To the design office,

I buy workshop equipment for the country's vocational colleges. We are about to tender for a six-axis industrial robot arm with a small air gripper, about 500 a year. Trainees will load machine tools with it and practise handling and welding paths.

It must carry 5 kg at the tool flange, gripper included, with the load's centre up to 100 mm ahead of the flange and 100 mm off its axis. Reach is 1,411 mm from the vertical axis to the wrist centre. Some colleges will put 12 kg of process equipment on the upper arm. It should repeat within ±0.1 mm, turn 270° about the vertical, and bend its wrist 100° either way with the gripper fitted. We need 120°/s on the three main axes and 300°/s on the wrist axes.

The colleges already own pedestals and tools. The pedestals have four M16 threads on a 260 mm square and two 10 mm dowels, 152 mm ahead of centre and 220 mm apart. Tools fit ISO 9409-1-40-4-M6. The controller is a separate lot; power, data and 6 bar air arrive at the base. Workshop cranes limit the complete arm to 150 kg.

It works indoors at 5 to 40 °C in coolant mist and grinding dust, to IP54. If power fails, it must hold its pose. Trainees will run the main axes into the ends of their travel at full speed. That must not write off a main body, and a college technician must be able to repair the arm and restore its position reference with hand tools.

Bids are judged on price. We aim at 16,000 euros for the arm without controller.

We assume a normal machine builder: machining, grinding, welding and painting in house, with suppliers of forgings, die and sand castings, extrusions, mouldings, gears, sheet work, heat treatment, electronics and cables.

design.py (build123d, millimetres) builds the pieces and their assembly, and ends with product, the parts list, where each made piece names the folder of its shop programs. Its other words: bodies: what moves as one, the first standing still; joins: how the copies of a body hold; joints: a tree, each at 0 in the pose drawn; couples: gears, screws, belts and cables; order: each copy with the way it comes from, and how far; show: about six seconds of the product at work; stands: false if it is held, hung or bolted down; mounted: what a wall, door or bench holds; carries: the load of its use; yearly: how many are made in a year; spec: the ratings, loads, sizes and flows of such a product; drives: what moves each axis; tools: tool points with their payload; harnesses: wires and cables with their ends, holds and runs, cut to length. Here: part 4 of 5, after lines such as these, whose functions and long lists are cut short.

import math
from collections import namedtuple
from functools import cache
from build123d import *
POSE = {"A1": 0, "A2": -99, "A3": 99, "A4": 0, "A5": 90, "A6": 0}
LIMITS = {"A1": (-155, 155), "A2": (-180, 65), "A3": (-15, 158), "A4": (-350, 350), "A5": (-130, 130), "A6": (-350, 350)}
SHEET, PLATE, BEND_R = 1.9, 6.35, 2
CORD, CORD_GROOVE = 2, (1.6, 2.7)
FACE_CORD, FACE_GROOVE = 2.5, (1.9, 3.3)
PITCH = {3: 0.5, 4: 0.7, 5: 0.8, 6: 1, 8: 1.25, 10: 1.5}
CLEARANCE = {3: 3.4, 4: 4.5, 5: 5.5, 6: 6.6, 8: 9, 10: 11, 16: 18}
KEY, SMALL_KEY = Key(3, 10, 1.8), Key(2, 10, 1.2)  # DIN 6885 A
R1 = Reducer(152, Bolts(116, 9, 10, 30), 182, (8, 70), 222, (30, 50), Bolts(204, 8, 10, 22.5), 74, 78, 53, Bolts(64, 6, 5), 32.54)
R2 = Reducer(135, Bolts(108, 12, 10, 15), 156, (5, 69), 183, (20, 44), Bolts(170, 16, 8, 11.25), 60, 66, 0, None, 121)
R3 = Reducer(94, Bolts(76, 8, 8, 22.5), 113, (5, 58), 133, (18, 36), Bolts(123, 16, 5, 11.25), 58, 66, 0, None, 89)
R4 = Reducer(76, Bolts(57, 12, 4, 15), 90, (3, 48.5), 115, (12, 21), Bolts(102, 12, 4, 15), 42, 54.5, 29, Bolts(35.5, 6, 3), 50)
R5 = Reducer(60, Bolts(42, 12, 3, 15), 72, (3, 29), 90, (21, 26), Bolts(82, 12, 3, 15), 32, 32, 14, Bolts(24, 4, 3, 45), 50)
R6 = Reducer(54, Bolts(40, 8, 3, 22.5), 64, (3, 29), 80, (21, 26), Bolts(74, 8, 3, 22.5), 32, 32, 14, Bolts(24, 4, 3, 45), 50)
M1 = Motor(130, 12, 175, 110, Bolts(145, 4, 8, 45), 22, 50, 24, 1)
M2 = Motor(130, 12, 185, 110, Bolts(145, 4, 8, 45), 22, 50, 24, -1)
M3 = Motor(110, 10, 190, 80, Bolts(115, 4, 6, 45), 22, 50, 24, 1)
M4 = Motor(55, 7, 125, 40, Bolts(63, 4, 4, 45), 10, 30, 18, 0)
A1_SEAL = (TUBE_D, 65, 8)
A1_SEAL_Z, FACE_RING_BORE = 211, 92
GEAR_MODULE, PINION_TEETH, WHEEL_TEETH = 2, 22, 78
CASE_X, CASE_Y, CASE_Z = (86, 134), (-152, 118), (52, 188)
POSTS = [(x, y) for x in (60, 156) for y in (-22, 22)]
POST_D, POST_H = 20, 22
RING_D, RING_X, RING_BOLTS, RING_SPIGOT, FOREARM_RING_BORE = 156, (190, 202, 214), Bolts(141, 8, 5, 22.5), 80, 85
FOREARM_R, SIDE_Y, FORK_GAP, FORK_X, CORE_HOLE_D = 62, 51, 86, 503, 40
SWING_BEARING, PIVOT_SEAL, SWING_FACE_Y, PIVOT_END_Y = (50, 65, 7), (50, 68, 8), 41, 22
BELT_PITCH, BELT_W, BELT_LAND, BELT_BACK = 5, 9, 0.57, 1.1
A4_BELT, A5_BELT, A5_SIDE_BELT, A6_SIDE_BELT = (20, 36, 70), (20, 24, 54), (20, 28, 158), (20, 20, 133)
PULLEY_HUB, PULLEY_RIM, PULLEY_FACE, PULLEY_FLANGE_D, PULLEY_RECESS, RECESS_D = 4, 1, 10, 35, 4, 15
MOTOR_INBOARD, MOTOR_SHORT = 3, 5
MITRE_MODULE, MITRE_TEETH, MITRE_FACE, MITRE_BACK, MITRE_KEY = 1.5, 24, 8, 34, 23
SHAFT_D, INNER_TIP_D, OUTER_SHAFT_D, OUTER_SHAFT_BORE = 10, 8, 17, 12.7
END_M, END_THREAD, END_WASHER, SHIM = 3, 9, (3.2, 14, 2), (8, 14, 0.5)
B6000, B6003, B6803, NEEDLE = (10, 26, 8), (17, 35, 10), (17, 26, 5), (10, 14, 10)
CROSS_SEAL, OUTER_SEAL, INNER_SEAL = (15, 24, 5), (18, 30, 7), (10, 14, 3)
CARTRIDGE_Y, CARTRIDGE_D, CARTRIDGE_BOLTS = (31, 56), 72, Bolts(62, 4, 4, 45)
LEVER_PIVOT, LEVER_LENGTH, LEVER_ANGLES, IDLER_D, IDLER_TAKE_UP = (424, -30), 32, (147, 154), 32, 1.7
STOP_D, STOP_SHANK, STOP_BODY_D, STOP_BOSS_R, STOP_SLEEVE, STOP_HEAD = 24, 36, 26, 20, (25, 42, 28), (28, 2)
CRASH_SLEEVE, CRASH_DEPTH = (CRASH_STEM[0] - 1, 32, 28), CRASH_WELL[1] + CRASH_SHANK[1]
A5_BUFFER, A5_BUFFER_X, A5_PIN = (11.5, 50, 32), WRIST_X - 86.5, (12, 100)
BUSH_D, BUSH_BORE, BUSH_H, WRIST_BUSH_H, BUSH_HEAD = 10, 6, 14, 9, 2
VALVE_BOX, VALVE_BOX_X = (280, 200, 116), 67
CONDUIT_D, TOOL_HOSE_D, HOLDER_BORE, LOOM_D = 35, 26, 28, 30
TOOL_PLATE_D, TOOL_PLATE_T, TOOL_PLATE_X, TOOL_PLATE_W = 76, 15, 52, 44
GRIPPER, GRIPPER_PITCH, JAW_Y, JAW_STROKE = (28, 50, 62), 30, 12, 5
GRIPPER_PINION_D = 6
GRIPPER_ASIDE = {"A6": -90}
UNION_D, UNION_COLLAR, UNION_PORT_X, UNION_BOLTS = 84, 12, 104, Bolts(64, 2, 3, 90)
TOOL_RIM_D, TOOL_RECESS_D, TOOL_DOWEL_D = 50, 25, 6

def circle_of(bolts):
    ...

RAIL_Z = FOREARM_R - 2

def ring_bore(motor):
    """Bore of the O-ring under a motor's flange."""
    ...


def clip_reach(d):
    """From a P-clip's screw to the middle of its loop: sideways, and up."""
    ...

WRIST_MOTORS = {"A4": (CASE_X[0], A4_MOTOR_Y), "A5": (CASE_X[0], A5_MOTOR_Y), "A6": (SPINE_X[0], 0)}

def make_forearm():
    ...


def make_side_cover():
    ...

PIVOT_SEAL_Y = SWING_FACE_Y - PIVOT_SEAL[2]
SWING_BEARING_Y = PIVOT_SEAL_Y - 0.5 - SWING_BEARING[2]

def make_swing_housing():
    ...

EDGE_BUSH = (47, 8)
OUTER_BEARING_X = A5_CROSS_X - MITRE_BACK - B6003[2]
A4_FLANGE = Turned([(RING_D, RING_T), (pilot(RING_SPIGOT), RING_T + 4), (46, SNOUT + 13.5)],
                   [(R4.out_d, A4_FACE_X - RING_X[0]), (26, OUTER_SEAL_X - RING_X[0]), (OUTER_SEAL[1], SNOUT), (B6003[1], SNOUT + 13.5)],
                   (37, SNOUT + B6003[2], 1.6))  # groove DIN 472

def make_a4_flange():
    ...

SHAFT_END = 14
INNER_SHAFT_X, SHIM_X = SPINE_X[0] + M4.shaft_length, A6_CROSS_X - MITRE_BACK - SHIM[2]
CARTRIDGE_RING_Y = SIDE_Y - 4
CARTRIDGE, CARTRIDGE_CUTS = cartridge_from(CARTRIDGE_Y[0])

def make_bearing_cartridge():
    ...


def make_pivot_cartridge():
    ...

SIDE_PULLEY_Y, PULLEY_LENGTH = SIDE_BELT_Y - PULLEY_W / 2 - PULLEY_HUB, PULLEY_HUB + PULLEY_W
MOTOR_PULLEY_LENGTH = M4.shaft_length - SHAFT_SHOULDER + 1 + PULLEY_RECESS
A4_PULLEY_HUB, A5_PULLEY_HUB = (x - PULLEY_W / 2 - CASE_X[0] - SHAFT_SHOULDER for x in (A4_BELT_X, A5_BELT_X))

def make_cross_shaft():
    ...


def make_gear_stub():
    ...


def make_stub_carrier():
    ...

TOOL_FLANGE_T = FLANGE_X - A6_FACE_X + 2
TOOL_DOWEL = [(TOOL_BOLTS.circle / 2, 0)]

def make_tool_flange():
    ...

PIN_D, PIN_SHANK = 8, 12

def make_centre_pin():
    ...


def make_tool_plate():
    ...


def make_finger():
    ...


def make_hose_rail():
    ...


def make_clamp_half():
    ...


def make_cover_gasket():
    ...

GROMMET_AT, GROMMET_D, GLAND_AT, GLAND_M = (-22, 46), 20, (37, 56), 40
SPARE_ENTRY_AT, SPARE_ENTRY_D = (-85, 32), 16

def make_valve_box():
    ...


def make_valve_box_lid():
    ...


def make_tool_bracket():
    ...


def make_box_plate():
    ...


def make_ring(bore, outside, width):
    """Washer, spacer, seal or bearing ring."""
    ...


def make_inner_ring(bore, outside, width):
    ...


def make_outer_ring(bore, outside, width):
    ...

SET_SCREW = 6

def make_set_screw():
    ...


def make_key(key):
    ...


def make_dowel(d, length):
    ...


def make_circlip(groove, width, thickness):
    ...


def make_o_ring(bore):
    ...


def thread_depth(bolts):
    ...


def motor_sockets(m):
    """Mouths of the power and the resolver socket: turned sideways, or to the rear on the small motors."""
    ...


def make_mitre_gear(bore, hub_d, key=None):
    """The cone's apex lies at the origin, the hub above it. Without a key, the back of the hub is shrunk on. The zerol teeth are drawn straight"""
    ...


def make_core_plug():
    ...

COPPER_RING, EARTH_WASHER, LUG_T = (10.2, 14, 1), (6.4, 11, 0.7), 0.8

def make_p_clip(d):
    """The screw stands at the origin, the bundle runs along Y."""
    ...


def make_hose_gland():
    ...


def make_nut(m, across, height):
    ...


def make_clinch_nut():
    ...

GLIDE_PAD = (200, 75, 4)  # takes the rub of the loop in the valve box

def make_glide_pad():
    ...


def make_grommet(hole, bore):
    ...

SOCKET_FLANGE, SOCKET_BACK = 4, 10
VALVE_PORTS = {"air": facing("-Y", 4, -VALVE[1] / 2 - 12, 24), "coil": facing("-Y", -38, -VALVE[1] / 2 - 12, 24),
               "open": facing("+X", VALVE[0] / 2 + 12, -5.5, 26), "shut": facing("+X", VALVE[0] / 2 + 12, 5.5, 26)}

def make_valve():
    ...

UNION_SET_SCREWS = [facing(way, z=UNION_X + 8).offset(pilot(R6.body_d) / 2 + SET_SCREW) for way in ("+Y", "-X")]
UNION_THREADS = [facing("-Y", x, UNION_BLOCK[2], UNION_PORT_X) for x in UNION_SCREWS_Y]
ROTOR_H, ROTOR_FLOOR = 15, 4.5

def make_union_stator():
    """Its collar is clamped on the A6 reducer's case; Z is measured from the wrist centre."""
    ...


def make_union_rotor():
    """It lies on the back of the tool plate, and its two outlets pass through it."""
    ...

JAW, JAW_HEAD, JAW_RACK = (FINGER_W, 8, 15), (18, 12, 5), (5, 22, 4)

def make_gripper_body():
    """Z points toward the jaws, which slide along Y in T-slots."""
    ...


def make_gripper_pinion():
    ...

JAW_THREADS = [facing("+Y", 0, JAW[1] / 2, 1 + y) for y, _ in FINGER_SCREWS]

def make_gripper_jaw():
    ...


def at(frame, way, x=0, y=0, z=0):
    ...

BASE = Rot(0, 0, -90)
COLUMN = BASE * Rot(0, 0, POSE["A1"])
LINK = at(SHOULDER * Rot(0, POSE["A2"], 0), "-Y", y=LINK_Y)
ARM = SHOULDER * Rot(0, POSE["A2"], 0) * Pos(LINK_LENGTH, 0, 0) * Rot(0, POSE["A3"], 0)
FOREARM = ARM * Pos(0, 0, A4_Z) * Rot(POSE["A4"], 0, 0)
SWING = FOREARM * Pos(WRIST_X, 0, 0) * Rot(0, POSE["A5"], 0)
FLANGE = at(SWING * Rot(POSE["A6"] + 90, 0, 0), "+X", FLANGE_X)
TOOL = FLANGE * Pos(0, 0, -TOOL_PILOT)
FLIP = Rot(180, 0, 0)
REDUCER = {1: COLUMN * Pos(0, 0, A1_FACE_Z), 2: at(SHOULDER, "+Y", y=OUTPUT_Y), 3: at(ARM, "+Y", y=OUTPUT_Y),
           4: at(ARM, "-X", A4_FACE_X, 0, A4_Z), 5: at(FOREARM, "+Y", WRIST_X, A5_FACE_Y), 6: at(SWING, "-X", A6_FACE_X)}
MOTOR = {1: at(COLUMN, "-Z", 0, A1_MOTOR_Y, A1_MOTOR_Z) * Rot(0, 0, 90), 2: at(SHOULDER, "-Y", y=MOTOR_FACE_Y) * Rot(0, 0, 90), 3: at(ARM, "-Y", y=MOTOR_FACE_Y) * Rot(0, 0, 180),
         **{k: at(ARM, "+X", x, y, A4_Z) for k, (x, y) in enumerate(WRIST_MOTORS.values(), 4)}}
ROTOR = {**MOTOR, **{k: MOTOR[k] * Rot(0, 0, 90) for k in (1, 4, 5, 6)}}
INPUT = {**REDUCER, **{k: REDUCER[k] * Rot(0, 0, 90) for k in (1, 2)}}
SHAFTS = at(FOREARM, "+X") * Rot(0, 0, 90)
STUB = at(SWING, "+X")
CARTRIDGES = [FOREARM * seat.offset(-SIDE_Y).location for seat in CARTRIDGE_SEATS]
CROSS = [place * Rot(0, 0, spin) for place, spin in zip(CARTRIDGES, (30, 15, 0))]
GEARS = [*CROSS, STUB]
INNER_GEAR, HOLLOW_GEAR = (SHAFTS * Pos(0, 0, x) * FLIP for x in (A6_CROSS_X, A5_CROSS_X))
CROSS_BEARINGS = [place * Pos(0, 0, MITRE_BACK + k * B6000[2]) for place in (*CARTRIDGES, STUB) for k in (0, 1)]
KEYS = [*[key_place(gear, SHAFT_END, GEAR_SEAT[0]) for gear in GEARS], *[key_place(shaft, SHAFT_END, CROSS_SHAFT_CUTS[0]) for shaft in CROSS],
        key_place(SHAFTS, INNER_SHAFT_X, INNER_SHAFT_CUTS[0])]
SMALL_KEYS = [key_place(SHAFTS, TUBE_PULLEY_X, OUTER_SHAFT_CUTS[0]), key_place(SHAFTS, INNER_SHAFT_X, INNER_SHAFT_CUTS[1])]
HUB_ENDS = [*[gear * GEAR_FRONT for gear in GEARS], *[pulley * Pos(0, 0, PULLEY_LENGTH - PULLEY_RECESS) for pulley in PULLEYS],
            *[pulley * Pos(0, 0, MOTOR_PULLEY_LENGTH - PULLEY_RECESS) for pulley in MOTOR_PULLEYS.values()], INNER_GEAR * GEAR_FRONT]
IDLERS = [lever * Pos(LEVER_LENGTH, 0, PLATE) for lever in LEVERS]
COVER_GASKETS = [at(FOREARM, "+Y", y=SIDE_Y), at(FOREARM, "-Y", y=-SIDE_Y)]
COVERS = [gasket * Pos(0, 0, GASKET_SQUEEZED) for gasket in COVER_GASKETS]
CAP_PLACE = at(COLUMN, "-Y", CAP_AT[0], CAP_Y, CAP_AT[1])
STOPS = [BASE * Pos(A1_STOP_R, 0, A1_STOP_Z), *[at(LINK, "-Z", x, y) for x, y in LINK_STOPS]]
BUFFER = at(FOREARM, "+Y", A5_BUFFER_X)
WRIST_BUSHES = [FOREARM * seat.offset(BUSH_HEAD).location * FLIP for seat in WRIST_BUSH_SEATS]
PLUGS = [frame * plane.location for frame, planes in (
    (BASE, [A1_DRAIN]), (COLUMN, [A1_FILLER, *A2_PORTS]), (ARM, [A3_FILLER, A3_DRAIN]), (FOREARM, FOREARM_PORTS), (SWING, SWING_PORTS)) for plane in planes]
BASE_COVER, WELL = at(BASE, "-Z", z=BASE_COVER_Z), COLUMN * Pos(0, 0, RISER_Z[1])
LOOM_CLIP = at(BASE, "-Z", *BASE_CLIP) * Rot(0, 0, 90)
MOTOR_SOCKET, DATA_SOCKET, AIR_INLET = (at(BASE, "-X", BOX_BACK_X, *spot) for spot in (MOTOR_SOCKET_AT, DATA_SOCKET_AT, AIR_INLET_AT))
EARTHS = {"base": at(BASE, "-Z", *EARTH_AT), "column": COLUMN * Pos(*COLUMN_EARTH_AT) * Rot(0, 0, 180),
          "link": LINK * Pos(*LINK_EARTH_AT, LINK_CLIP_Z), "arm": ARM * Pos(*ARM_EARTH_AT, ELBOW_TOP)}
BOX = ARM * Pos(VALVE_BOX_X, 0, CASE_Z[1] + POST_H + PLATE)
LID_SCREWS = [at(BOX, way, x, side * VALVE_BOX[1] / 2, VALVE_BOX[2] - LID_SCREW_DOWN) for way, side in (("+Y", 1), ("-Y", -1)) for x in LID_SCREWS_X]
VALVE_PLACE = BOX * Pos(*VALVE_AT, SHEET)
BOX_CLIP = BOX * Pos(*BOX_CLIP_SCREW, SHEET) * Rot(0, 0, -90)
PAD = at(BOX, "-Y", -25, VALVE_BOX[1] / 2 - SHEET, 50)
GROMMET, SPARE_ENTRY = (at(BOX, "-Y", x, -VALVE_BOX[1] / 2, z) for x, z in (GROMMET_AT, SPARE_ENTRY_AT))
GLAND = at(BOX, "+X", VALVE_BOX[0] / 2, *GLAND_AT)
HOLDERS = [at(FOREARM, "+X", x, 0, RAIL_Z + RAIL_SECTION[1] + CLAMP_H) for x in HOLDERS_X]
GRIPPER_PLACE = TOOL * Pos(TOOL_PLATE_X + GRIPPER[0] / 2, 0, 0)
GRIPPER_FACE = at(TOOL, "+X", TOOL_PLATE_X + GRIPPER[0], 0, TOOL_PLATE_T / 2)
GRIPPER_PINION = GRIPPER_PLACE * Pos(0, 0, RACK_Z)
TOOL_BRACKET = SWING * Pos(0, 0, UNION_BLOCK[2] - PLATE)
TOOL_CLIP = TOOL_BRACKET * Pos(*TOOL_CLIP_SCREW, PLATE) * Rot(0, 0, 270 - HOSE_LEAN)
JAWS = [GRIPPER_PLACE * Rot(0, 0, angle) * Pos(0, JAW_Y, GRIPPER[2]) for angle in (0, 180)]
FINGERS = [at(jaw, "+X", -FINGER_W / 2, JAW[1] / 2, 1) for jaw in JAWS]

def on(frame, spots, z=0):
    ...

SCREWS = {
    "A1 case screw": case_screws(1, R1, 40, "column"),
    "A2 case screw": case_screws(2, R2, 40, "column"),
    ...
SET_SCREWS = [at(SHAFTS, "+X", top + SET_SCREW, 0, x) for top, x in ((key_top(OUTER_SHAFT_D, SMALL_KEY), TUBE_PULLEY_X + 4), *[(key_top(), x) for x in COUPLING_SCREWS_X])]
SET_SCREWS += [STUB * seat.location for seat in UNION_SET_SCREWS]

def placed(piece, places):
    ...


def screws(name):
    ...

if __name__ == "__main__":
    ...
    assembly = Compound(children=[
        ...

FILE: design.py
        SHAFTS * Pos(0, 0, OUTER_BEARING_X + B6003[2]) * make_circlip(A4_FLANGE.groove[0], 3.4, 1.5),  # Front circlip-1
        at(FOREARM, "+X", RING_X[0]) * make_a4_flange(),  # A4 flange-1
        FOREARM * make_forearm(),  # Forearm-1
        at(FOREARM, "+X", FORK_X - 5) * make_core_plug(),  # Core plug-1
        *placed(make_side_cover(), COVERS),  # Side cover
        *placed(make_cover_gasket(), COVER_GASKETS),  # Cover gasket
        *placed(make_bearing_cartridge(), [place * Pos(0, 0, CARTRIDGE_Y[0]) for place in CARTRIDGES[:2]]),  # Bearing cartridge
        CARTRIDGES[2] * Pos(0, 0, PIVOT_END_Y) * make_pivot_cartridge(),  # Pivot cartridge-1
        *placed(make_o_ring(SWING_BEARING[0]), [place * Pos(0, 0, CARTRIDGE_RING_Y) for place in CARTRIDGES]),  # Cartridge O ring
        *placed(make_ring(*CROSS_SEAL), [place * Pos(0, 0, CARTRIDGE_Y[1] - CROSS_SEAL[2]) for place in CARTRIDGES]),  # Cross shaft seal

        *placed(make_inner_ring(*B6000), CROSS_BEARINGS),  # Cross bearing inner
        *placed(make_outer_ring(*B6000), CROSS_BEARINGS),  # Cross bearing outer
        *placed(make_circlip(CARTRIDGE.groove[0], 2.8, 1.2), [place * Pos(0, 0, MITRE_BACK) * FLIP for place in (*CARTRIDGES, STUB)]),  # Cartridge circlip
        *placed(make_cross_shaft(), [place * Pos(0, 0, SHAFT_END) for place in CROSS]),  # Cross shaft
        *placed(make_mitre_gear(SHAFT_D, 24, KEY), GEARS),  # Mitre gear
        INNER_GEAR * make_mitre_gear(INNER_TIP_D, 24, SMALL_KEY),  # Inner mitre gear-1
        SHAFTS * Pos(0, 0, SHIM_X) * make_ring(*SHIM),  # Shim-1
        *placed(make_key(KEY), KEYS),  # Shaft key
        *placed(make_key(SMALL_KEY), SMALL_KEYS),  # Small key
        *placed(make_ring(*END_WASHER), HUB_ENDS[:4] + HUB_ENDS[7:]),  # End washer
        HOLLOW_GEAR * make_mitre_gear(OUTER_SHAFT_D, 29),  # Hollow mitre gear-1
        *placed(make_set_screw(), SET_SCREWS),  # Set screw
        SWING * make_swing_housing(),  # Swing housing-1
        CARTRIDGES[2] * Pos(0, 0, SWING_BEARING_Y) * make_inner_ring(*SWING_BEARING),  # Swing bearing inner-1
        CARTRIDGES[2] * Pos(0, 0, SWING_BEARING_Y) * make_outer_ring(*SWING_BEARING),  # Swing bearing outer-1
        CARTRIDGES[2] * Pos(0, 0, PIVOT_SEAL_Y) * make_ring(*PIVOT_SEAL),  # Pivot seal-1
        STUB * Pos(0, 0, SHAFT_END) * make_gear_stub(),  # Gear stub-1
        STUB * Pos(0, 0, CARTRIDGE_Y[0]) * make_stub_carrier(),  # Stub carrier-1
        FLANGE * Pos(0, 0, -TOOL_FLANGE_T) * make_tool_flange(),  # Tool flange-1
        FLANGE * Pos(*TOOL_DOWEL[0], -6) * make_dowel(TOOL_DOWEL_D, 16),  # Tool dowel-1
        TOOL * make_tool_plate(),  # Tool plate-1
        TOOL * Pos(0, 0, TOOL_PLATE_T - PIN_SHANK) * make_centre_pin(),  # Centre pin-1
        GRIPPER_PLACE * make_gripper_body(),  # Gripper body-1
        *placed(make_gripper_jaw(), JAWS),  # Gripper jaw
        *placed(make_finger(), FINGERS),  # Finger
        GRIPPER_PINION * make_gripper_pinion(),  # Gripper pinion-1
        STUB * make_union_stator(),  # Union stator-1
        TOOL * make_union_rotor(),  # Union rotor-1
        TOOL_BRACKET * make_tool_bracket(),  # Tool bracket-1
        *placed(make_p_clip(TOOL_HOSE_D), [TOOL_CLIP, BOX_CLIP]),  # Tool clip
        BOX * Pos(0, 0, -PLATE) * make_box_plate(),  # Box plate-1
        *placed(make_ring(CLEARANCE[6], POST_D, POST_H), on(ARM, POSTS, CASE_Z[1])),  # Box post
        BOX * make_valve_box(),  # Valve box-1
        BOX * Pos(0, 0, VALVE_BOX[2]) * FLIP * make_valve_box_lid(),  # Valve box lid-1
        VALVE_PLACE * make_valve(),  # Solenoid valve-1
        PAD * make_glide_pad(),  # Glide pad-1
        GROMMET * make_grommet(GROMMET_D, 13),  # Grommet-1
        SPARE_ENTRY * make_grommet(SPARE_ENTRY_D, 0),  # Blind grommet-1
        GLAND * make_hose_gland(),  # Hose gland-1
        GLAND * Pos(0, 0, -SHEET) * FLIP * make_nut(GLAND_M, 50, 6),  # Gland nut-1
        *placed(make_clinch_nut(), [screw * Pos(0, 0, -2 * SHEET) * FLIP for screw in LID_SCREWS]),  # Clinch nut
        FOREARM * Pos(0, 0, RAIL_Z) * make_hose_rail(),  # Hose rail-1
        *placed(make_clamp_half(), [holder * Rot(0, 0, angle) for angle in (180, 0) for holder in HOLDERS]),  # Clamp half
        *screws("A1 case screw"),  # A1 case screw
        *screws("A1 motor screw"),  # A1 motor screw
        *screws("A1 output screw"),  # A1 output screw
        *screws("A1 pinion screw"),  # A1 pinion screw
        *screws("A2 case screw"),  # A2 case screw
        *screws("A2 motor screw"),  # A2 motor screw
        *screws("A2 output screw"),  # A2 output screw
        *screws("A2 pinion screw"),  # A2 pinion screw
        *screws("A3 case screw"),  # A3 case screw
        *screws("A3 motor screw"),  # A3 motor screw
        *screws("A3 output screw"),  # A3 output screw
        *screws("A3 pinion screw"),  # A3 pinion screw
        *screws("A4 case screw"),  # A4 case screw
        *screws("A4 motor screw"),  # A4 motor screw
        *screws("A4 output screw"),  # A4 output screw
        *screws("A4 pulley screw"),  # A4 pulley screw
        *screws("A5 case screw"),  # A5 case screw
        *screws("A5 motor screw"),  # A5 motor screw
        *screws("A5 output screw"),  # A5 output screw
        *screws("A5 pulley screw"),  # A5 pulley screw
        *screws("A6 case screw"),  # A6 case screw
        *screws("A6 motor screw"),  # A6 motor screw
        *screws("A6 output screw"),  # A6 output screw
        *screws("Base clip screw"),  # Base clip screw
        *screws("Base cover screw"),  # Base cover screw
        *screws("Belt lid screw"),  # Belt lid screw
        *screws("Board screw"),  # Board screw
        *screws("Box clip screw"),  # Box clip screw
        *screws("Box lid screw"),  # Box lid screw
        *screws("Bracket screw"),  # Bracket screw
        *screws("Cap screw"),  # Cap screw
        *screws("Cartridge screw"),  # Cartridge screw
        *screws("Connector box screw"),  # Connector box screw
        *screws("Connector lid screw"),  # Connector lid screw
        *screws("Cover screw"),  # Cover screw
        *screws("Earth screw"),  # Earth screw
        *screws("Elbow clip screw"),  # Elbow clip screw
        *screws("End screw"),  # End screw
        *screws("Floor screw"),  # Floor screw
        *screws("Forearm screw"),  # Forearm screw
        *screws("Gland screw"),  # Gland screw
        *screws("Gripper screw"),  # Gripper screw
        *screws("Holder screw"),  # Holder screw
        *screws("Left finger screw"),  # Left finger screw
        *screws("Lever screw"),  # Lever screw
        *screws("Link clip screw"),  # Link clip screw
        *screws("Post screw"),  # Post screw
        *screws("Rail screw"),  # Rail screw
        *screws("Right finger screw"),  # Right finger screw
        *screws("Socket screw"),  # Socket screw
        *screws("Stub screw"),  # Stub screw
        *screws("Tool bracket screw"),  # Tool bracket screw
        *screws("Tool clip screw"),  # Tool clip screw
        *screws("Tool screw"),  # Tool screw
        *screws("Union screw"),  # Union screw
        *screws("Valve screw"),  # Valve screw
        *screws("Well gland screw"),  # Well gland screw
        *screws("Wheel screw"),  # Wheel screw
    ])


# ======== The product
def point(place, x=0, y=0, z=0):
    return [round(v, 3) for v in (place * Pos(x, y, z)).position]


def heading(place, x=0, y=0, z=1):
    return [round(v, 6) for v in (place * Pos(x, y, z)).position - place.position]


def copies(name, *numbers):
    return [f"{name}-{k}" for k in numbers or range(1, len(SCREWS[name].places) + 1)]


def first(*names):
    return [f"{name}-1" for name in names]


def reducer(k, *parts):
    return [f"A{k} reducer {part}-1" for part in parts or ("case", "output", "input")]


def motor(k, *parts):
    return [f"A{k} motor {part}-1" if k < 4 else f"Wrist motor {part}-{k - 3}" for part in parts or ("stator", "brake", "resolver")]


def thread(m, start, end, male=False, pitch=None):
    return {"male": male, "d": m, "pitch": pitch or PITCH[m], "from": list(start), "to": list(end)}


def tapped_circle(bolts, z, way):
    return [thread(bolts.m, (x, y, z), (x, y, z + way * thread_depth(bolts))) for x, y in circle_of(bolts)] if bolts else []


def bought(name, material, finish, grams, threads=(), **more):
    return {"bought": name, "material": material, "finish": finish, "grams": round(grams, 1), **({"threads": list(threads)} if threads else {}), **more}


ORANGE, BLACK = "#e07a2c paint", "#1d1c1b paint"
MADE = {
    ("ductile iron", BLACK): ["Base"],
    ("aluminium A356", BLACK): ["Connector box"],
    ("aluminium A356", ORANGE): ["Column", "Link arm", "Arm housing", "Forearm", "Side cover", "Swing housing"],  # temper T6, but for the cover
    ("aluminium 6061-T6", ORANGE): ["Inspection cap", "A4 flange", "Stub carrier"],
    ("aluminium 6061-T6", "aluminium"): ["Bearing cartridge"],
    ("aluminium 6061-T6", "black anodised"): ["Tool plate", "Finger", "Hose rail", "Clamp half", "Loom riser"],
    ("aluminium 7075-T6", "aluminium"): ["A4 pulley", "Shaft pulley", "A5 pulley"],
    ("case-hardening steel 16MnCr5", "steel"): ["Motor pinion"],
    ("alloy steel 42CrMo4", "steel"): ["A1 wheel"],
    ("alloy steel 42CrMo4", "blackened steel"): ["Tool flange", "Outer shaft", "Inner shaft", "Cross shaft", "Gear stub", "Coupling", "Stop pin"],
    ("steel C45", "blackened steel"): ["Cable tube", "Pivot cartridge"],
    ("stainless steel 303", "stainless steel"): ["Zeroing bush", "Wrist bush", "Centre pin", "Belt flange"],
    ("steel DC01", BLACK): ["Base cover", "Connector lid", "Valve box", "Valve box lid"],
    ("structural steel S355", BLACK): ["Elbow bracket", "Tool bracket", "Box plate", "Belt lid"],
    ("structural steel S355", "blackened steel"): ["Idler lever", "A2 pressure ring", "A3 pressure ring", "Crash pin"],
    ("rubber NBR", "black rubber"): ["Cover gasket"],
    ("foam", "black rubber"): ["Connector gasket", "Belt gasket"],
    ("FR4", "green plastic"): ["Resolver board"],
}
PIECES = {name: {"folder": name.lower().replace(" ", "_"), "material": material, "finish": finish} for (material, finish), names in MADE.items() for name in names}
PIECES |= {name: {"bought": f"ISO4762 M{s.m}x{s.length}"} for name, s in SCREWS.items()}
for axis, r, grams, name in (
        ("A1", R1, 14000, "cycloidal reducer, hollow, 32.54 to 1, 490 N m, with main bearings and shaft seal"),
        ("A2", R2, 8900, "cycloidal reducer, compact size 60, 121 to 1, 600 N m, with main bearings and shaft seal"),
        ("A3", R3, 3800, "cycloidal reducer, 89 to 1, 245 N m, with main bearings and shaft seal"),
        ("A4", R4, 2050, "strain wave reducer, hollow unit 25, 50 to 1, 39 N m, with sealed crossed roller bearing"),
        ("A5", R5, 850, "strain wave reducer, short unit 20, 50 to 1, 25 N m, with input bearings and sealed crossed roller bearing"),
        ("A6", R6, 680, "strain wave reducer, short unit 17, 50 to 1, 16 N m, with sealed crossed roller bearing")):
    PIECES[f"{axis} reducer case"] = bought(name, "alloy steel", "blackened steel", 0.42 * grams)
    PIECES[f"{axis} reducer output"] = bought(name, "bearing steel", "bright steel", 0.52 * grams, tapped_circle(r.out_bolts, 0, 1))
    PIECES[f"{axis} reducer input"] = bought(name, "alloy steel", "bright steel", 0.06 * grams, tapped_circle(r.in_bolts, r.in_end, -1))
    if "cycloidal" in name:
        PIECES[f"{axis} O ring"] = {"bought": f"ORING {r.body_d - CORD_GROOVE[0] - CORD:g}x{CORD}", "material": "rubber NBR"}
for axis, m, grams, rating, brake in (
        ("A1", M1, 7200, "1.4 kW, 4.4 N m, 3.5 A, to 4500 rpm", 12), ("A2", M2, 8400, "2 kW, 6.4 N m, 5 A, to 4500 rpm", 12),
        ("A3", M3, 5200, "1 kW, 3 N m, 2.6 A, to 4500 rpm", 4.5), ("Wrist", M4, 1400, "0.3 kW, 0.55 N m, 1.2 A, to 8000 rpm", 0.8)):
    name = f"AC servo motor, flange {m.frame}, {rating}, with shaft seal, 24 V brake of {brake} N m, resolver and temperature sensor"
    PIECES |= {f"{axis} motor {part}": bought(name, "steel", BLACK, share * grams) for part, share in (("stator", 0.54), ("brake", 0.16), ("resolver", 0.08))}
    end_m, end_depth = (END_M, END_THREAD) if m is M4 else (8, 20)
    PIECES[f"{axis} motor rotor"] = bought(name, "steel", "steel", 0.22 * grams, [thread(end_m, (0, 0, m.shaft_length), (0, 0, m.shaft_length - end_depth))])
for name, size in (("Rear", 6803), ("Front", 6003), ("Cross", 6000)):
    PIECES |= {f"{name} bearing {ring}": {"bought": f"BEARING {size}"} for ring in ("inner", "outer")}
for name, belt in (("A4 belt", A4_BELT), ("A5 belt", A5_BELT), ("A5 side belt", A5_SIDE_BELT), ("A6 side belt", A6_SIDE_BELT)):
    PIECES[name] = bought(f"timing belt HTD 5M, {BELT_W} wide, endless, {belt[2] * BELT_PITCH} long, {belt[2]} teeth", "rubber", "black rubber", 0.17 * belt[2], flexible=True)
for name, bore in (("Mitre gear", f"{SHAFT_D} with keyway"), ("Inner mitre gear", f"{INNER_TIP_D} with keyway"), ("Hollow mitre gear", f"{OUTER_SHAFT_D} S7")):
    PIECES[name] = bought(f"zerol mitre gear, hardened and ground, module {MITRE_MODULE}, {MITRE_TEETH} teeth, bore {bore}", "steel", "steel", 80)
for name, hub, length in (("Small pulley", PULLEY_HUB, PULLEY_LENGTH - PULLEY_RIM), ("A4 motor pulley", A4_PULLEY_HUB, MOTOR_PULLEY_LENGTH),
                          ("A5 motor pulley", A5_PULLEY_HUB, MOTOR_PULLEY_LENGTH)):
    PIECES[name] = bought(f"timing pulley HTD 5M, 20 teeth, 9 mm belt, one flange, bore 10 with keyway, hub {hub:g}, {length:g} long", "aluminium 7075", "aluminium", 10 + 0.7 * length)
for name, size, grams in (("Cross shaft seal", CROSS_SEAL, 3), ("Outer shaft seal", OUTER_SEAL, 6), ("Inner shaft seal", INNER_SEAL, 0.5), ("Pivot seal", PIVOT_SEAL, 22)):
    PIECES[name] = bought("rotary shaft seal {} x {} x {}, FKM".format(*size), "rubber FKM", "black rubber", grams)
for name, key in (("Shaft key", KEY), ("Small key", SMALL_KEY)):
    PIECES[name] = bought(f"parallel key DIN6885 A {key.w} x {key.w} x {key.length}, steel C45", "steel C45", "steel", 0.0074 * key.w ** 2 * key.length)
IDLER_NAME = f"smooth belt idler {IDLER_D} x 11, on needles and an M6 stud"
UNION_NAME = "hollow rotary air union, 2 passages, bore 64, 8 bar, push-in fittings for 4 mm hose"
GRIPPER_NAME = "pneumatic parallel gripper, cylinder bore 20, rack and pinion, 10 mm stroke, 42 N"
PIECES |= {
    **{f"Swing bearing {ring}": bought("thin section ball bearing 6810, 50 x 65 x 7, sealed", "bearing steel", "steel", 26) for ring in ("inner", "outer")},
    "Needle bearing": bought("needle bearing HK1010, 10 x 14 x 10", "bearing steel", "steel", 4),
    "Front circlip": bought("bore circlip DIN 472 35 x 1.5, groove 37 x 1.6", "spring steel", "blackened steel", 3.5, flexible=True),
    "Cartridge circlip": bought("bore circlip DIN 472 26 x 1.2, groove 27.2 x 1.3", "spring steel", "blackened steel", 1.6, flexible=True),
    "End washer": bought("hardened shaft end washer {} x {} x {}".format(*END_WASHER), "steel", "blackened steel", 2.3),
    "Shim": bought("shim ring {} x {} x {}, steel, DIN 988".format(*SHIM), "steel", "steel", 0.4),
    "Cartridge O ring": {"bought": f"ORING 46x{CORD}", "material": "rubber NBR"},
    "Edge bush": bought(f"snap-in cable bush with rounded rim, for a {EDGE_BUSH[0]} mm hole", "PA6", "black plastic", 6),
    "Bush cap": bought(f"rubber blanking plug for a {BUSH_BORE} mm hole", "rubber NBR", "black rubber", 0.4),
    "Buffer pin": {"bought": "ISO2338 {}x{}".format(*A5_PIN)},
    "Idler stud": bought(IDLER_NAME, "steel", "steel", 8, [thread(6, (0, 0, 0), (0, 0, -6), male=True)]),
    "Idler roller": bought(IDLER_NAME, "bearing steel", "steel", 65),
    "Set screw": {"bought": f"ISO4026 M4x{SET_SCREW}"},
    "Tool dowel": {"bought": "ISO2338 6x16"},
    "Pinion washer": bought("large washer ISO 7094 M8, 9 x 28 x 3", "steel", "zinc steel", 13),
    "Lip seal": bought("radial lip seal with dust lip, {} x {} x {}, NBR".format(*A1_SEAL), "rubber NBR", "black rubber", 18),
    "Core plug": bought(f"rubber blanking plug with rim, for a {CORE_HOLE_D} mm hole", "rubber NBR", "black rubber", 7),
    **{name: {"bought": f"ORING {bore}x{FACE_CORD}", "material": "rubber NBR"}
       for name, bore in (("Base O ring", FACE_RING_BORE), ("Forearm O ring", FOREARM_RING_BORE), ("Motor O ring", ring_bore(M1)), ("A3 motor O ring", ring_bore(M3)))},
    "Earth lock washer": bought("serrated lock washer DIN 6798 A 6.4, 6.4 x 11 x 0.7", "spring steel", "zinc steel", 0.35),
    "Copper ring": bought("flat sealing ring DIN 7603 10 x 14 x 1, copper, for M10", "copper, annealed", "copper", 0.6),
    "Stop sleeve": bought("polyurethane sleeve {} x {} x {}, 95 Shore A".format(*STOP_SLEEVE), "TPU", "black rubber", 29),
    "Crash sleeve": bought("polyurethane sleeve {} x {} x {}, 95 Shore A".format(*CRASH_SLEEVE), "TPU", "black rubber", 17),
    "Grease plug": bought("screw plug DIN908 M10x1, steel, hexagon socket 5", "mild steel S235", "zinc steel", 7.3, [thread(10, (0, 0, -1.5), (0, 0, -8), True, 1)]),
    "Stop buffer": bought("polyurethane sleeve {} x {} x {}, 95 Shore A".format(*A5_BUFFER), "TPU", "black rubber", 71),
    **{name: bought(f"cushioned loop clamp for a {d} mm bundle, 15 wide, M6", "steel", "zinc steel", 0.7 * d) for name, d in (("Loom clip", LOOM_D), ("Conduit clip", CONDUIT_D), ("Tool clip", TOOL_HOSE_D))},
    "Conduit gland": bought("split flange gland for a 35 mm protective hose", "aluminium", "aluminium", 75),
    "Well gland": bought("split flange gland with gasket and slit multi-cable insert, IP65", "aluminium", "aluminium", 65),
    "Hose gland": bought("hose guide bush M40 x 1.5, bore 30", "PA6", "black plastic", 14, [thread(GLAND_M, (0, 0, 0), (0, 0, -10), True, 1.5)]),
    "Gland nut": bought("lock nut M40 x 1.5", "PA6", "black plastic", 5, [thread(GLAND_M, (0, 0, 0), (0, 0, 6), pitch=1.5)]),
    "Grommet": bought("rubber grommet for a 20 mm hole, bore 13", "rubber EPDM", "black rubber", 3),
    "Blind grommet": bought(f"closed rubber grommet for a {SPARE_ENTRY_D} mm hole", "rubber EPDM", "grey plastic", 3),
    "Motor socket": bought("heavy-duty bulkhead socket, size 24 B, six modules of 6 contacts, 830 V, 16 A, leading earth with rail and screen clamps", "aluminium", "aluminium", 320),
    "Data socket": bought("M23 panel socket, 6 contacts, thread M20 x 1.5", "brass", "nickel", 45, [thread(20, (0, 0, 0), (0, 0, -SOCKET_BACK), True, 1.5)]),
    "Air inlet": bought("bulkhead push-in fitting, 6 mm hose, M12 x 1", "brass", "nickel", 16, [thread(12, (0, 0, 0), (0, 0, -SOCKET_BACK), True, 1)]),
    "Solenoid valve": bought("5/2 solenoid valve, 24 V 1 W, IP65 with a screwed plug on its M8 socket, push-in fittings and silencers", "aluminium", "aluminium", 150),
    "Box post": bought(f"aluminium spacer {POST_D} x {POST_H}, for M6", "aluminium", "black anodised", 10),
    "Glide pad": bought("self-adhesive rigid PVC glide pad {} x {} x {}".format(*GLIDE_PAD), "PVC", "black plastic", 95),
    "Clinch nut": {"bought": "CLINCH M4"},
    "Union stator": bought(UNION_NAME, "aluminium", "black anodised", 160,
                           [thread(4, seat.origin, seat.offset(-depth).origin) for seats, depth in ((UNION_SET_SCREWS, SET_SCREW), (UNION_THREADS, 8)) for seat in seats]),
    "Union rotor": bought(UNION_NAME, "aluminium", "aluminium", 75, [thread(3, (x, y, 0), (x, y, -ROTOR_FLOOR)) for x, y in circle_of(UNION_BOLTS)]),
    "Gripper pinion": bought(GRIPPER_NAME, "steel", "steel", 1.3),
    "Gripper body": bought(GRIPPER_NAME, "aluminium", "aluminium", 210),
    "Gripper jaw": bought(GRIPPER_NAME, "steel", "blackened steel", 18, [thread(3, seat.origin, seat.offset(-JAW[1]).origin) for seat in JAW_THREADS]),
}


HUB_WASHERS = [*copies("End washer", 1, 2, 3, 4), *copies("Belt flange", 1, 2, 3), *copies("End washer", 5, 6, 7)]


def hub_end(k):
    return [HUB_WASHERS[k - 1], f"End screw-{k}"]


def geared(k):
    return [f"Mitre gear-{k}", f"Shaft key-{k}", *hub_end(k), *copies("Cross bearing inner", 2 * k - 1, 2 * k)]


def cross_shaft(k):
    return [f"Cross shaft-{k}", *geared(k), f"Small pulley-{k}", f"Shaft key-{k + 4}", *hub_end(k + 4)]


def plugs(*numbers):
    return copies("Grease plug", *numbers) + copies("Copper ring", *numbers)


CARTRIDGE_NAMES = [*copies("Bearing cartridge", 1, 2), "Pivot cartridge-1"]
BODIES = {
    "base": first("Base", "A1 reducer output"),
    "column": [*first("Column", "Lip seal", "Inspection cap", "Conduit gland", "Loom riser", "Well gland", "Zeroing bush", "A1 O ring", "A2 O ring"), *plugs(2, 3, 4),
               *copies("Motor O ring", 1, 2), *reducer(1, "case"), *reducer(2, "case"), *motor(1), *motor(2)],
    "link": [*first("Link arm", "A2 pressure ring", "A3 pressure ring"), *reducer(2, "output"), *reducer(3, "output"), *first("Stop pin", "Stop sleeve"),
             "Crash pin-2", "Crash sleeve-2", *copies("Zeroing bush", 2, 3), *copies("Conduit clip", 1, 2)],
    "arm": [*first("Arm housing", "A3 O ring", "Belt lid", "Elbow bracket", "A4 belt", "A5 belt", "Valve box", "Valve box lid", "Solenoid valve", "Grommet", "Blind grommet", "Hose gland", "Gland nut"),
            "Conduit clip-3", "Tool clip-2", "Box plate-1", "Glide pad-1", "Belt gasket-1", *plugs(5, 6), "A3 motor O ring-1",
            *copies("Clinch nut", 1, 2, 3, 4), *copies("Box post", 1, 2, 3, 4),
            *reducer(3, "case"), *reducer(4, "case"), *motor(3), *motor(4), *motor(5), *motor(6)],
    "forearm": [*first("Forearm", "A4 flange", "Core plug", "Front bearing outer", "Front circlip", "Swing bearing inner", "A5 side belt", "A6 side belt", "Hose rail"),
                *reducer(4, "output"), *reducer(5, "case"), *copies("Side cover", 1, 2), *copies("Idler lever", 1, 2), *copies("Idler stud", 1, 2),
                *copies("Clamp half", 1, 2, 3, 4), *first("Stop buffer", "Buffer pin", "Bush cap", "Forearm O ring", "Outer shaft seal"), *plugs(7, 8),
                *copies("Wrist bush", 1, 2), *copies("Cover gasket", 1, 2), *copies("Cartridge O ring", 1, 2, 3), *copies("Cross shaft seal", 1, 2, 3),
                *CARTRIDGE_NAMES, *copies("Cartridge circlip", 1, 2, 3), *copies("Cross bearing outer", *range(1, 7))],
    "swing": [*first("Swing housing", "Swing bearing outer", "Pivot seal", "Stub carrier", "Union stator", "Tool bracket", "Tool clip"), *copies("Set screw", 4, 5), *plugs(9, 10),
              "Cartridge circlip-4", *copies("Cross bearing outer", 7, 8), *reducer(5, "output"), *reducer(6, "case")],
    "flange": [*first("Tool flange", "Tool dowel", "Tool plate", "Centre pin", "Gripper body", "Union rotor"), *reducer(6, "output")],
    "right jaw": ["Gripper jaw-1", "Finger-1"],
    "left jaw": ["Gripper jaw-2", "Finger-2"],
    "grip pinion": ["Gripper pinion-1"],
    "A1 input": [*reducer(1, "input"), "A1 wheel-1"],
    **{f"A{k} rotor": [*motor(k, "rotor"), f"Motor pinion-{k}", f"Pinion washer-{k}", *reducer(k, "input") * (k > 1)] for k in (1, 2, 3)},
    "A4 input": [*reducer(4, "input"), *first("A4 pulley", "Rear bearing outer")],
    **{f"A{k} rotor": [*motor(k, "rotor"), f"A{k} motor pulley-1", *hub_end(k + 4)] for k in (4, 5)},
    "A5 shaft": [*first("Outer shaft", "Shaft pulley", "Hollow mitre gear", "Rear bearing inner", "Front bearing inner", "Needle bearing", "Inner shaft seal", "Small key", "Set screw")],
    "A5 cross shaft": cross_shaft(1),
    "A5 input": [*reducer(5, "input"), "A5 pulley-1"],
    "A6 rotor": [*motor(6, "rotor"), *first("Coupling", "Inner shaft", "Inner mitre gear", "Shim"), "Shaft key-8", "Small key-2", *hub_end(10), *copies("Set screw", 2, 3)],
    "A6 cross shaft": cross_shaft(2),
    "A6 wrist shaft": cross_shaft(3),
    "A6 input": [*reducer(6, "input"), "Gear stub-1", *geared(4)],
    "A5 idler": ["Idler roller-1"],
    "A6 idler": ["Idler roller-2"],
}
for name, group in SCREWS.items():
    if group.body:
        BODIES[group.body] += copies(name)
for k, body in enumerate(EARTHS, 1):
    BODIES[body] += [f"Earth lock washer-{k}", f"Earth screw-{k}"]


def hinge(name, parent, child, place, way=1):
    joint = {"name": name, "type": "hinge", "on": parent, "moves": child, "at": point(place), "axis": heading(place, z=way)}
    return joint | ({"range": [limit - POSE[name] for limit in LIMITS[name]]} if name in LIMITS else {}) | ({"after": GRIPPER_ASIDE} if name == "A5" else {})


LINKS = ["base", "column", "link", "arm", "forearm", "swing", "flange"]
JOINTS = [
    *[hinge(f"A{k}", LINKS[k - 1], LINKS[k], REDUCER[k] * Pos(0, 0, 15), -1 if k in (4, 6) else 1) for k in range(1, 7)],
    *[hinge(name, parent, name, place, way) for name, parent, place, way in (
        ("A1 input", "column", INPUT[1], 1), ("A1 rotor", "column", ROTOR[1], -1), ("A2 rotor", "column", ROTOR[2], -1), ("A3 rotor", "arm", ROTOR[3], -1),
        ("A4 input", "arm", INPUT[4], -1), ("A4 rotor", "arm", ROTOR[4], 1),
        ("A5 input", "forearm", INPUT[5], 1), ("A5 cross shaft", "forearm", CROSS[0], 1), ("A5 shaft", "forearm", HOLLOW_GEAR, -1), ("A5 rotor", "arm", ROTOR[5], 1),
        ("A6 input", "swing", STUB, 1), ("A6 wrist shaft", "swing", CROSS[2], -1), ("A6 cross shaft", "forearm", CROSS[1], -1), ("A6 rotor", "forearm", ROTOR[6], 1),
        ("A5 idler", "forearm", IDLERS[0], 1), ("A6 idler", "forearm", IDLERS[1], -1), ("grip pinion", "flange", GRIPPER_PINION, -1))],
    *[{"name": name, "type": "slide", "on": "flange", "moves": body, "at": point(jaw), "axis": heading(jaw, 0, -1, 0), "range": [0, JAW_STROKE]}
      for name, body, jaw in zip(("grip", "grip left"), ("right jaw", "left jaw"), JAWS)],
]
# A4 also turns A5 by 1 in 70 and A6 by 1 in 50, and A5 turns A6 by 1 in 50, which the controller takes out. The idlers roll on the
# belts' backs, and the belts run, though they are listed with their links
COUPLES = [
    *[{"follows": follower, "drive": f"A{k}", "ratio": ratio, "between": reducer(k, "input", "case" if k in (1, 3) else "output"), "unit": True} for k, follower, ratio in (
        (1, "A1 input", R1.ratio), (2, "A2 rotor", -R2.ratio), (3, "A3 rotor", R3.ratio), (4, "A4 input", -R4.ratio), (5, "A5 input", -R5.ratio), (6, "A6 input", -R6.ratio))],
    {"follows": "A1 rotor", "drive": "A1 input", "ratio": -WHEEL_TEETH / PINION_TEETH, "between": ["Motor pinion-1", "A1 wheel-1"]},
    {"follows": "A4 rotor", "drive": "A4 input", "between": ["A4 motor pulley-1", "A4 pulley-1"], "belt": "A4 belt-1"},
    {"follows": "A5 cross shaft", "drive": "A5 input", "between": ["Small pulley-1", "A5 pulley-1"], "belt": "A5 side belt-1"},
    {"follows": "A5 shaft", "drive": "A5 cross shaft", "ratio": 1, "between": ["Hollow mitre gear-1", "Mitre gear-1"]},
    {"follows": "A5 rotor", "drive": "A5 shaft", "between": ["A5 motor pulley-1", "Shaft pulley-1"], "belt": "A5 belt-1"},
    {"follows": "A6 wrist shaft", "drive": "A6 input", "ratio": 1, "between": ["Mitre gear-3", "Mitre gear-4"]},
    {"follows": "A6 cross shaft", "drive": "A6 wrist shaft", "between": ["Small pulley-2", "Small pulley-3"], "belt": "A6 side belt-1"},
    {"follows": "A6 rotor", "drive": "A6 cross shaft", "ratio": -1, "between": ["Inner mitre gear-1", "Mitre gear-2"]},
    {"follows": "grip pinion", "drive": "grip", "ratio": math.degrees(2 / GRIPPER_PINION_D), "between": ["Gripper pinion-1", "Gripper jaw-1"], "unit": True},
    {"follows": "grip left", "drive": "grip pinion", "ratio": math.radians(GRIPPER_PINION_D / 2), "between": ["Gripper jaw-2", "Gripper pinion-1"], "unit": True},
]
# The A6 motor turns with A5 as well as with A4; the jaws are pushed by a piston inside the gripper's body
DRIVES = [
    *[{"joint": f"A{k}", "by": motor(k, "stator", "rotor"), "rated": rated, "peak": peak, "speed": speed, "brake": True, **({"with": "A4"} if k > 4 else {})}
      for k, (rated, peak, speed) in enumerate(((400, 900, 154), (600, 1200, 154), (210, 450, 228), (30, 85, 343), (25, 56, 384), (14, 34, 721)), 1)],
    {"joint": "grip", "by": ["Gripper body-1", "Gripper jaw-1"], "rated": 42, "peak": 42, "speed": 60},
]


# ---- Order of assembly
def put(names, place=None, travel=0):
    """A step that comes down the place's Z, or up it with a negative travel."""
    step = {"put": [names] if isinstance(names, str) else names}
    return step | ({"from": heading(place, z=math.copysign(1, travel)), "travel": abs(travel)} if travel else {})

def drive_in(name, *numbers):
    group = SCREWS[name]
    return put(copies(name, *numbers), group.places[numbers[0] - 1 if numbers else 0], group.length + 1)


def aside(name, steps, place, travel):
    return [{"group": name, "steps": steps}, put(f"@{name}", place, travel)]


def set_screw(k):
    return put(f"Set screw-{k}", SET_SCREWS[k - 1], SET_SCREW + 2)


def plug(k):
    return [put(f"Copper ring-{k}", PLUGS[k - 1], 20), put(f"Grease plug-{k}", PLUGS[k - 1], 20)]


def close_hub(k):
    return [put(HUB_WASHERS[k - 1], HUB_ENDS[k - 1], 6), drive_in("End screw", k)]


def clamp_hub(name, k):
    return [put(name, HUB_ENDS[k - 1], 30), *close_hub(k)]


def keyed_hub(name, k):
    return [put(f"Shaft key-{k}", KEYS[k - 1], 5), *clamp_hub(name, k)]


def stretched(ring):
    return {"put": [ring], "in_place": "opened"}  # stretched over its spigot


def main_motor(k):
    steps = [put(motor(k) + motor(k, "rotor")), put(f"Motor pinion-{k}", MOTOR[k], 50), put(f"Pinion washer-{k}", MOTOR[k], 5), drive_in(f"A{k} pinion screw")]
    ring, travel = f"Motor O ring-{k}" if k < 3 else "A3 motor O ring-1", -300 if k == 1 else -100
    return [put(ring, MOTOR[k], travel), *aside(f"A{k} drive", steps, MOTOR[k], travel), drive_in(f"A{k} motor screw")]


def crash_pin(k):
    return [put(f"Crash pin-{k}", STOPS[k - 1], 110), put(f"Crash sleeve-{k}", STOPS[k - 1], 40)]


def wrist_motor(k, steps):
    """A belted motor comes in off its centre, is drawn outward to tension its belt, and is clamped there by its screws."""
    _, y = WRIST_MOTORS[f"A{k}"]
    moves = [(-MOTOR_SHORT, 0), (0, -math.copysign(MOTOR_INBOARD, y)), (MOTOR_SHORT - 220, 0)] if y else [(-220, 0)]
    return [{"group": f"A{k} drive", "steps": [put(motor(k) + motor(k, "rotor")), *steps]},
            {"put": [f"@A{k} drive"], "path": [heading(ARM, *move, 0) for move in moves]},
            put(copies(f"A{k} motor screw", 1, 2), MOTOR[k], -220),
            {"put": copies(f"A{k} motor screw", 3, 4), "path": [heading(ARM, -25, 0, 0), heading(ARM, 0, 0, 150)]}]


def sealed_reducer(k, *steps):
    return [*aside(f"A{k} gear unit", [put(reducer(k)), stretched(f"A{k} O ring-1"), *steps], REDUCER[k], -130), drive_in(f"A{k} case screw")]


def bearing_pair(k):
    return [*[put([f"Cross bearing outer-{n}", f"Cross bearing inner-{n}"], GEARS[k - 1], -25) for n in (2 * k, 2 * k - 1)], put(f"Cartridge circlip-{k}", GEARS[k - 1], -10)]


def cartridge(k):
    place = CARTRIDGES[k - 1]
    steps = [put(CARTRIDGE_NAMES[k - 1]), stretched(f"Cartridge O ring-{k}"), *bearing_pair(k), put(f"Cross shaft seal-{k}", place, 10), put(f"Cross shaft-{k}", place, 50),
             *keyed_hub(f"Mitre gear-{k}", k)]
    return [*aside(f"cartridge {k}", steps, place, 60), drive_in("Cartridge screw", *range(4 * k - 3, 4 * k + 1))]


def side_drive(side, belt, *shafts):
    """The slack belt slides onto its open pulleys; their outer flanges follow, and the idler is then swung in and clamped."""
    cover = COVERS[side - 1]
    return [*[step for k in shafts for step in (put(f"Shaft key-{k + 4}", KEYS[k + 3], 5), put(f"Small pulley-{k}", cover, 30))],
            put(belt, cover, 20), *[step for k in shafts for step in close_hub(k + 4)],
            *aside(f"tensioner {side}", [put(f"Idler lever-{side}"), put([f"Idler stud-{side}", f"Idler roller-{side}"], cover, 10)], FOREARM, -60), drive_in("Lever screw", side),
            put(f"Cover gasket-{side}", cover, 35), put(f"Side cover-{side}", cover, 35), drive_in("Cover screw", *range(8 * side - 7, 8 * side + 1))]


# The robot is built on an open stand, which leaves the underside of the base free
ORDER = [
    put("Base-1"), put("Cable tube-1", BASE, -240), put("Edge bush-1", BASE, -100), *plug(1), *crash_pin(1), put("Base O ring-1", BASE, 130),
    put("Connector box-1", MOTOR_SOCKET, 20), drive_in("Connector box screw"), put("Resolver board-1", BASE, 70), drive_in("Board screw"),
    put(first("Data socket", "Air inlet"), MOTOR_SOCKET, 15), put("Motor socket-1", MOTOR_SOCKET, 15), drive_in("Socket screw"),
    *aside("column", [
        put("Column-1"), put("Lip seal-1", COLUMN, -145), put("Zeroing bush-1", COLUMN, -20),
        *sealed_reducer(1, put("A1 wheel-1", COLUMN, 10), drive_in("Wheel screw"))], COLUMN, 160),
    drive_in("A1 output screw"), put("Inspection cap-1", CAP_PLACE, 30), drive_in("Cap screw"),
    *plug(2), *plug(3), *plug(4), put("Loom riser-1", COLUMN, 200), put("Well gland-1", COLUMN, 30), drive_in("Well gland screw"),
    put("Conduit gland-1", CAP_PLACE, 80), drive_in("Gland screw"), *main_motor(1), *sealed_reducer(2), *main_motor(2),
    *aside("link arm", [put("Link arm-1"), put(copies("Zeroing bush", 2, 3), LINK, -20), *crash_pin(2),
                        *aside("A3 stop", [put("Stop pin-1"), put("Stop sleeve-1", STOPS[2], -70)], STOPS[2], 70)], LINK, 100),
    put("A2 pressure ring-1", LINK, 90), drive_in("A2 output screw"),
    *aside("arm", [put("Arm housing-1"), *sealed_reducer(3), *plug(5), *plug(6),
                   put("Elbow bracket-1", ARM, 120), drive_in("Bracket screw")], LINK, -60),
    put("A3 pressure ring-1", LINK, 90), drive_in("A3 output screw"), *main_motor(3),
    # The wrist drive is built on the bench with all of its keys and set screws, and goes into the nose as one
    *aside("wrist drive", [
        put(reducer(4)), put("A4 pulley-1", SHAFTS, -10), drive_in("A4 pulley screw"), put(first("Rear bearing outer", "Rear bearing inner"), SHAFTS, -10),
        *aside("drive shafts", [
            put("A4 flange-1"), put("Outer shaft seal-1", SHAFTS, 30), put(first("Front bearing outer", "Front bearing inner"), SHAFTS, 20), put("Front circlip-1", SHAFTS, 10),
            put("Outer shaft-1", SHAFTS, -90), put("Hollow mitre gear-1", SHAFTS, 25), put("Inner shaft seal-1", SHAFTS, 20), put("Needle bearing-1", SHAFTS, 15)], SHAFTS, 125),
        drive_in("A4 output screw"), put("Small key-1", SMALL_KEYS[0], 5), put("Shaft pulley-1", SHAFTS, -30), set_screw(1),
        put("Inner shaft-1", SHAFTS, -240), put("Shim-1", SHAFTS, 25), put("Small key-2", SMALL_KEYS[1], 5), *clamp_hub("Inner mitre gear-1", 10),
        put("Shaft key-8", KEYS[7], 5), put("Coupling-1", SHAFTS, -20), set_screw(3), set_screw(2)], SHAFTS, 140),
    {"put": first("A4 belt", "A5 belt"), "in_place": "threaded"},  # endless: they hang slack on the drive's pulleys, and are led ahead of it into the case
    put(copies("A4 case screw"), SHAFTS, 45),
    *wrist_motor(6, []),  # the coupling's second set screw, which came in started, is now tightened on the motor's key
    *[step for k in (4, 5) for step in wrist_motor(k, clamp_hub(f"A{k} motor pulley-1", k + 4))],
    put("Belt gasket-1", ARM, 20), put("Belt lid-1", ARM, 20), drive_in("Belt lid screw"),
    *aside("forearm", [
        put("Forearm-1"), put("Forearm O ring-1", SHAFTS, -10), *[put(f"Wrist bush-{k}", bush, -15) for k, bush in enumerate(WRIST_BUSHES, 1)],
        put("Bush cap-1", WRIST_BUSHES[1], -10), *plug(7), *plug(8), put("Core plug-1", SHAFTS, 190),
        put("Stop buffer-1", FOREARM, 90), put("Buffer pin-1", BUFFER, 105)], SHAFTS, 130),
    drive_in("Forearm screw"),
    *aside("swing housing", [put("Swing housing-1"), *plug(9), *plug(10), put(first("Swing bearing outer", "Swing bearing inner"), CROSS[2], 20),
                             put("Pivot seal-1", CROSS[2], 10)], SHAFTS, 110),
    put(reducer(5), REDUCER[5], 30), drive_in("A5 case screw"), drive_in("A5 output screw"), put("A5 pulley-1", REDUCER[5], 20), drive_in("A5 pulley screw"),
    *cartridge(1), *cartridge(2), *cartridge(3),
    *aside("A6 gear unit", [put(reducer(6)), put("Gear stub-1", STUB, -10), drive_in("Stub screw"),
                            *aside("stub bearings", [put("Stub carrier-1"), *bearing_pair(4)], STUB, -70), *keyed_hub("Mitre gear-4", 4)], STUB, 75),
    drive_in("A6 case screw"), put("Tool flange-1", FLANGE, 10), drive_in("A6 output screw"),
    *side_drive(1, "A5 side belt-1", 1), *side_drive(2, "A6 side belt-1", 2, 3),
    put(copies("Box post", 1, 2, 3, 4), ARM, 20),
    *aside("valve box", [put("Valve box-1"), put("Glide pad-1", BOX, 130), put(first("Grommet", "Blind grommet"), GROMMET, 10), put("Hose gland-1", GLAND, 15), put("Gland nut-1", GLAND, -15),
                         put("Box plate-1", BOX, -10), drive_in("Floor screw"), put("Solenoid valve-1", BOX, 140), drive_in("Valve screw"),
                         put("Tool clip-2", BOX, 140), drive_in("Box clip screw")], BOX, 20),
    drive_in("Post screw"),
    put("Loom clip-1", LOOM_CLIP, 60), drive_in("Base clip screw"),
    *[step for k, earth in enumerate(EARTHS.values(), 1) for step in (put(f"Earth lock washer-{k}", earth, 60 if k < 4 else 15), drive_in("Earth screw", k))],
    put(copies("Conduit clip", 1, 2), LINK, 60), drive_in("Link clip screw"), put("Conduit clip-3", ARM, 60), drive_in("Elbow clip screw"),
    put("Base cover-1", BASE_COVER, 20), drive_in("Base cover screw"),
    put("Connector gasket-1", BASE, 20), put("Connector lid-1", BASE, 20), drive_in("Connector lid screw"),
    *aside("rotary union", [put(first("Union stator", "Union rotor")), put("Tool bracket-1", SWING, -60), drive_in("Tool bracket screw"),
                            put("Tool clip-1", SWING, 70), drive_in("Tool clip screw")], FLANGE, 60),
    set_screw(4), set_screw(5),
    *aside("tool", [
        put("Tool plate-1"), put("Tool dowel-1", TOOL, -20), put("Centre pin-1", TOOL, 15), put(first("Gripper body", "Gripper pinion") + copies("Gripper jaw", 1, 2), GRIPPER_FACE, 10),
        put("Finger-1", FINGERS[0], 30), drive_in("Right finger screw"), put("Finger-2", FINGERS[0], 30), drive_in("Left finger screw"), drive_in("Gripper screw")], FLANGE, 60),
    drive_in("Tool screw"), drive_in("Union screw"), put("Hose rail-1", FOREARM, 20), drive_in("Rail screw"),
    put(copies("Clamp half", 1, 2), FOREARM, 20), put(copies("Clamp half", 3, 4), FOREARM, 20), drive_in("Holder screw"),
    *aside("lid", [put("Valve box lid-1"), put(copies("Clinch nut", 1, 2), LID_SCREWS[0], -5), put(copies("Clinch nut", 3, 4), LID_SCREWS[2], -5)], BOX, 30),  # the nuts go in before the powder coat
    drive_in("Box lid screw", 1, 2), drive_in("Box lid screw", 3, 4),
]
# The other bearing rings slide on, and lie between a shoulder and a circlip or a hub
JOINS = [[a, b, "press"] for a, b in (
    ("Lip seal-1", "Column-1"), ("Zeroing bush-1", "Column-1"), ("Zeroing bush-2", "Link arm-1"), ("Zeroing bush-3", "Link arm-1"),
    ("Crash pin-1", "Base-1"), ("Crash pin-2", "Link arm-1"), *[(f"Crash sleeve-{k}", f"Crash pin-{k}") for k in (1, 2)], ("Stop pin-1", "Link arm-1"),
    *[(nut, "Valve box lid-1") for nut in copies("Clinch nut", 1, 2, 3, 4)],
    ("Rear bearing outer-1", "A4 pulley-1"), ("Needle bearing-1", "Outer shaft-1"), ("Swing bearing outer-1", "Swing housing-1"),
    ("Hollow mitre gear-1", "Outer shaft-1"), ("Inner shaft seal-1", "Outer shaft-1"), ("Outer shaft seal-1", "A4 flange-1"), ("Edge bush-1", "Cable tube-1"),
    ("Pivot seal-1", "Swing housing-1"), *zip(copies("Cross shaft seal", 1, 2, 3), CARTRIDGE_NAMES), *[(bush, "Forearm-1") for bush in copies("Wrist bush", 1, 2)],
    ("Bush cap-1", "Wrist bush-2"), ("Buffer pin-1", "Forearm-1"), ("Stop buffer-1", "Buffer pin-1"),
    ("Tool dowel-1", "Tool plate-1"), ("Centre pin-1", "Tool plate-1"))]
# The screwed faces of connector box, A4 flange, stub carrier and the A5 and A6 reducers are coated with surface sealant
# Retaining compound, silicone sealant, and the pad's own adhesive
JOINS += [[a, b, "glue"] for a, b in (("Cable tube-1", "Base-1"), ("Loom riser-1", "Column-1"), ("Core plug-1", "Forearm-1"), ("Glide pad-1", "Valve box-1"))]

# ---- Wiring. Amplifiers, brake outputs and the stop circuit are in the controller's cabinet; the cables end at the connector box.
# Motor socket: one module for each axis, with three phases from its amplifier (600 V link; A1 to A3 5 A, 16 A peak; A4 to A6 1.2 A, 4 A peak)
#   and 24 V for its brake (0.8 A or 0.4 A); the stop button cuts both, and the brakes close. One screened cable to each motor: its
#   screen is clamped in the socket's frame and in the shell of the motor's plug.
# Earth: the rail on the socket's leading earth contact has a terminal for each motor, and for a wire to base, column, link arm and arm housing.
# Data socket: 24 V, 0.15 A and RS-485 for the resolver board, which makes 9 V, 5 V, 3.3 V and the excitation; one screened cable from the
#   board to each motor's resolver and temperature sensor, with its drain wire on pin 9. Pins 5 and 6 of the data socket: a switched
#   24 V output, 0.04 A, for the gripper's valve. Its M8 plug is a screwed one to IP65, as the valve box is only a splash guard.
# Air inlet: 6 bar, one hose to the valve, and two from there through the rotary union to the gripper.
#   The air stays in hoses and bought units, and passes no made piece.
def end(copy, by, place, **more):
    return {"on": copy, "by": by, "at": point(place), "out": heading(place), "row": heading(place, 1, 0, 0), **more}


def hold(copy, place):
    return {"at": point(place), "along": heading(place)} | ({"by": copy} if copy else {})


def clipped(copy, clip, d):
    x, z = clip_reach(d)
    return hold(copy, at(clip, "+Y", x, 0, z))


def led(frame, *spots):
    return [point(frame, *spot) for spot in spots]


def sleeved(outside, *via):
    return {"via": list(via), "cover": f"sleeve {outside - 1}"}


INWARD = Pos(0, 0, -SOCKET_BACK) * FLIP
MOTORS = dict(enumerate((M1, M2, M3, M4, M4, M4), 1))
MOTOR_CORES = [("U", "black"), ("V", "brown"), ("W", "grey"), ("PE", "green-yellow"), ("BRAKE_24V", "red"), ("BRAKE_GND", "blue")]
RESOLVER_CORES = [("EXC_P{pair}", "white"), ("EXC_N{pair}", "brown"), ("SIN_P{k}", "green"), ("SIN_N{k}", "yellow"), ("COS_P{k}", "grey"), ("COS_N{k}", "pink"),
                  ("SENSOR{k}", "blue"), ("GND", "red"), ("GND", "black")]
EARTH_RAIL = 36  # its terminals are numbered on from the modules' contacts, and aren't drawn
TORSION_CABLE = "screened torsion robot cable, 450 degrees each way on 0.5 m"
ARM_HARNESS = {
    "name": "Arm", "after": "Elbow clip screw-1",
    "ends": {
        "motors": end("Connector box-1", "heavy-duty 46", MOTOR_SOCKET * INWARD, drawn="Motor socket-1", amps=16, fitted_in_place=True),  # the wired modules clip into its frame
        "data": end("Connector box-1", "M23 6", DATA_SOCKET * INWARD, drawn="Data socket-1", fitted_in_place=True),
        "air": end("Air inlet-1", "fitting", AIR_INLET * INWARD),
        **{f"{body} earth": end(f"Earth lock washer-{k}", "ring M6", at(earth, "-X", z=EARTH_WASHER[2]), row=heading(earth)) for k, (body, earth) in enumerate(EARTHS.items(), 1)},
        "bus": {"board": "Resolver board-1", "ref": "J7"},
        **{f"j{k}": {"board": "Resolver board-1", "ref": f"J{k}", "keyed": "axis label and length"} for k in MOTORS},
        **{f"{kind}{k}": end(*motor(k, part), f"{'M17' if m is M4 else 'M23'} {pins}", MOTOR[k] * mouth.location, keyed="axis label and length")
           for k, m in MOTORS.items() for (kind, part, pins), mouth in zip((("m", "brake", 6), ("r", "resolver", 9)), motor_sockets(m))},
        "coil": end("Solenoid valve-1", "M8 3", VALVE_PLACE * VALVE_PORTS["coil"].location),
        "valve": end("Solenoid valve-1", "fitting", VALVE_PLACE * VALVE_PORTS["air"].location),
    },
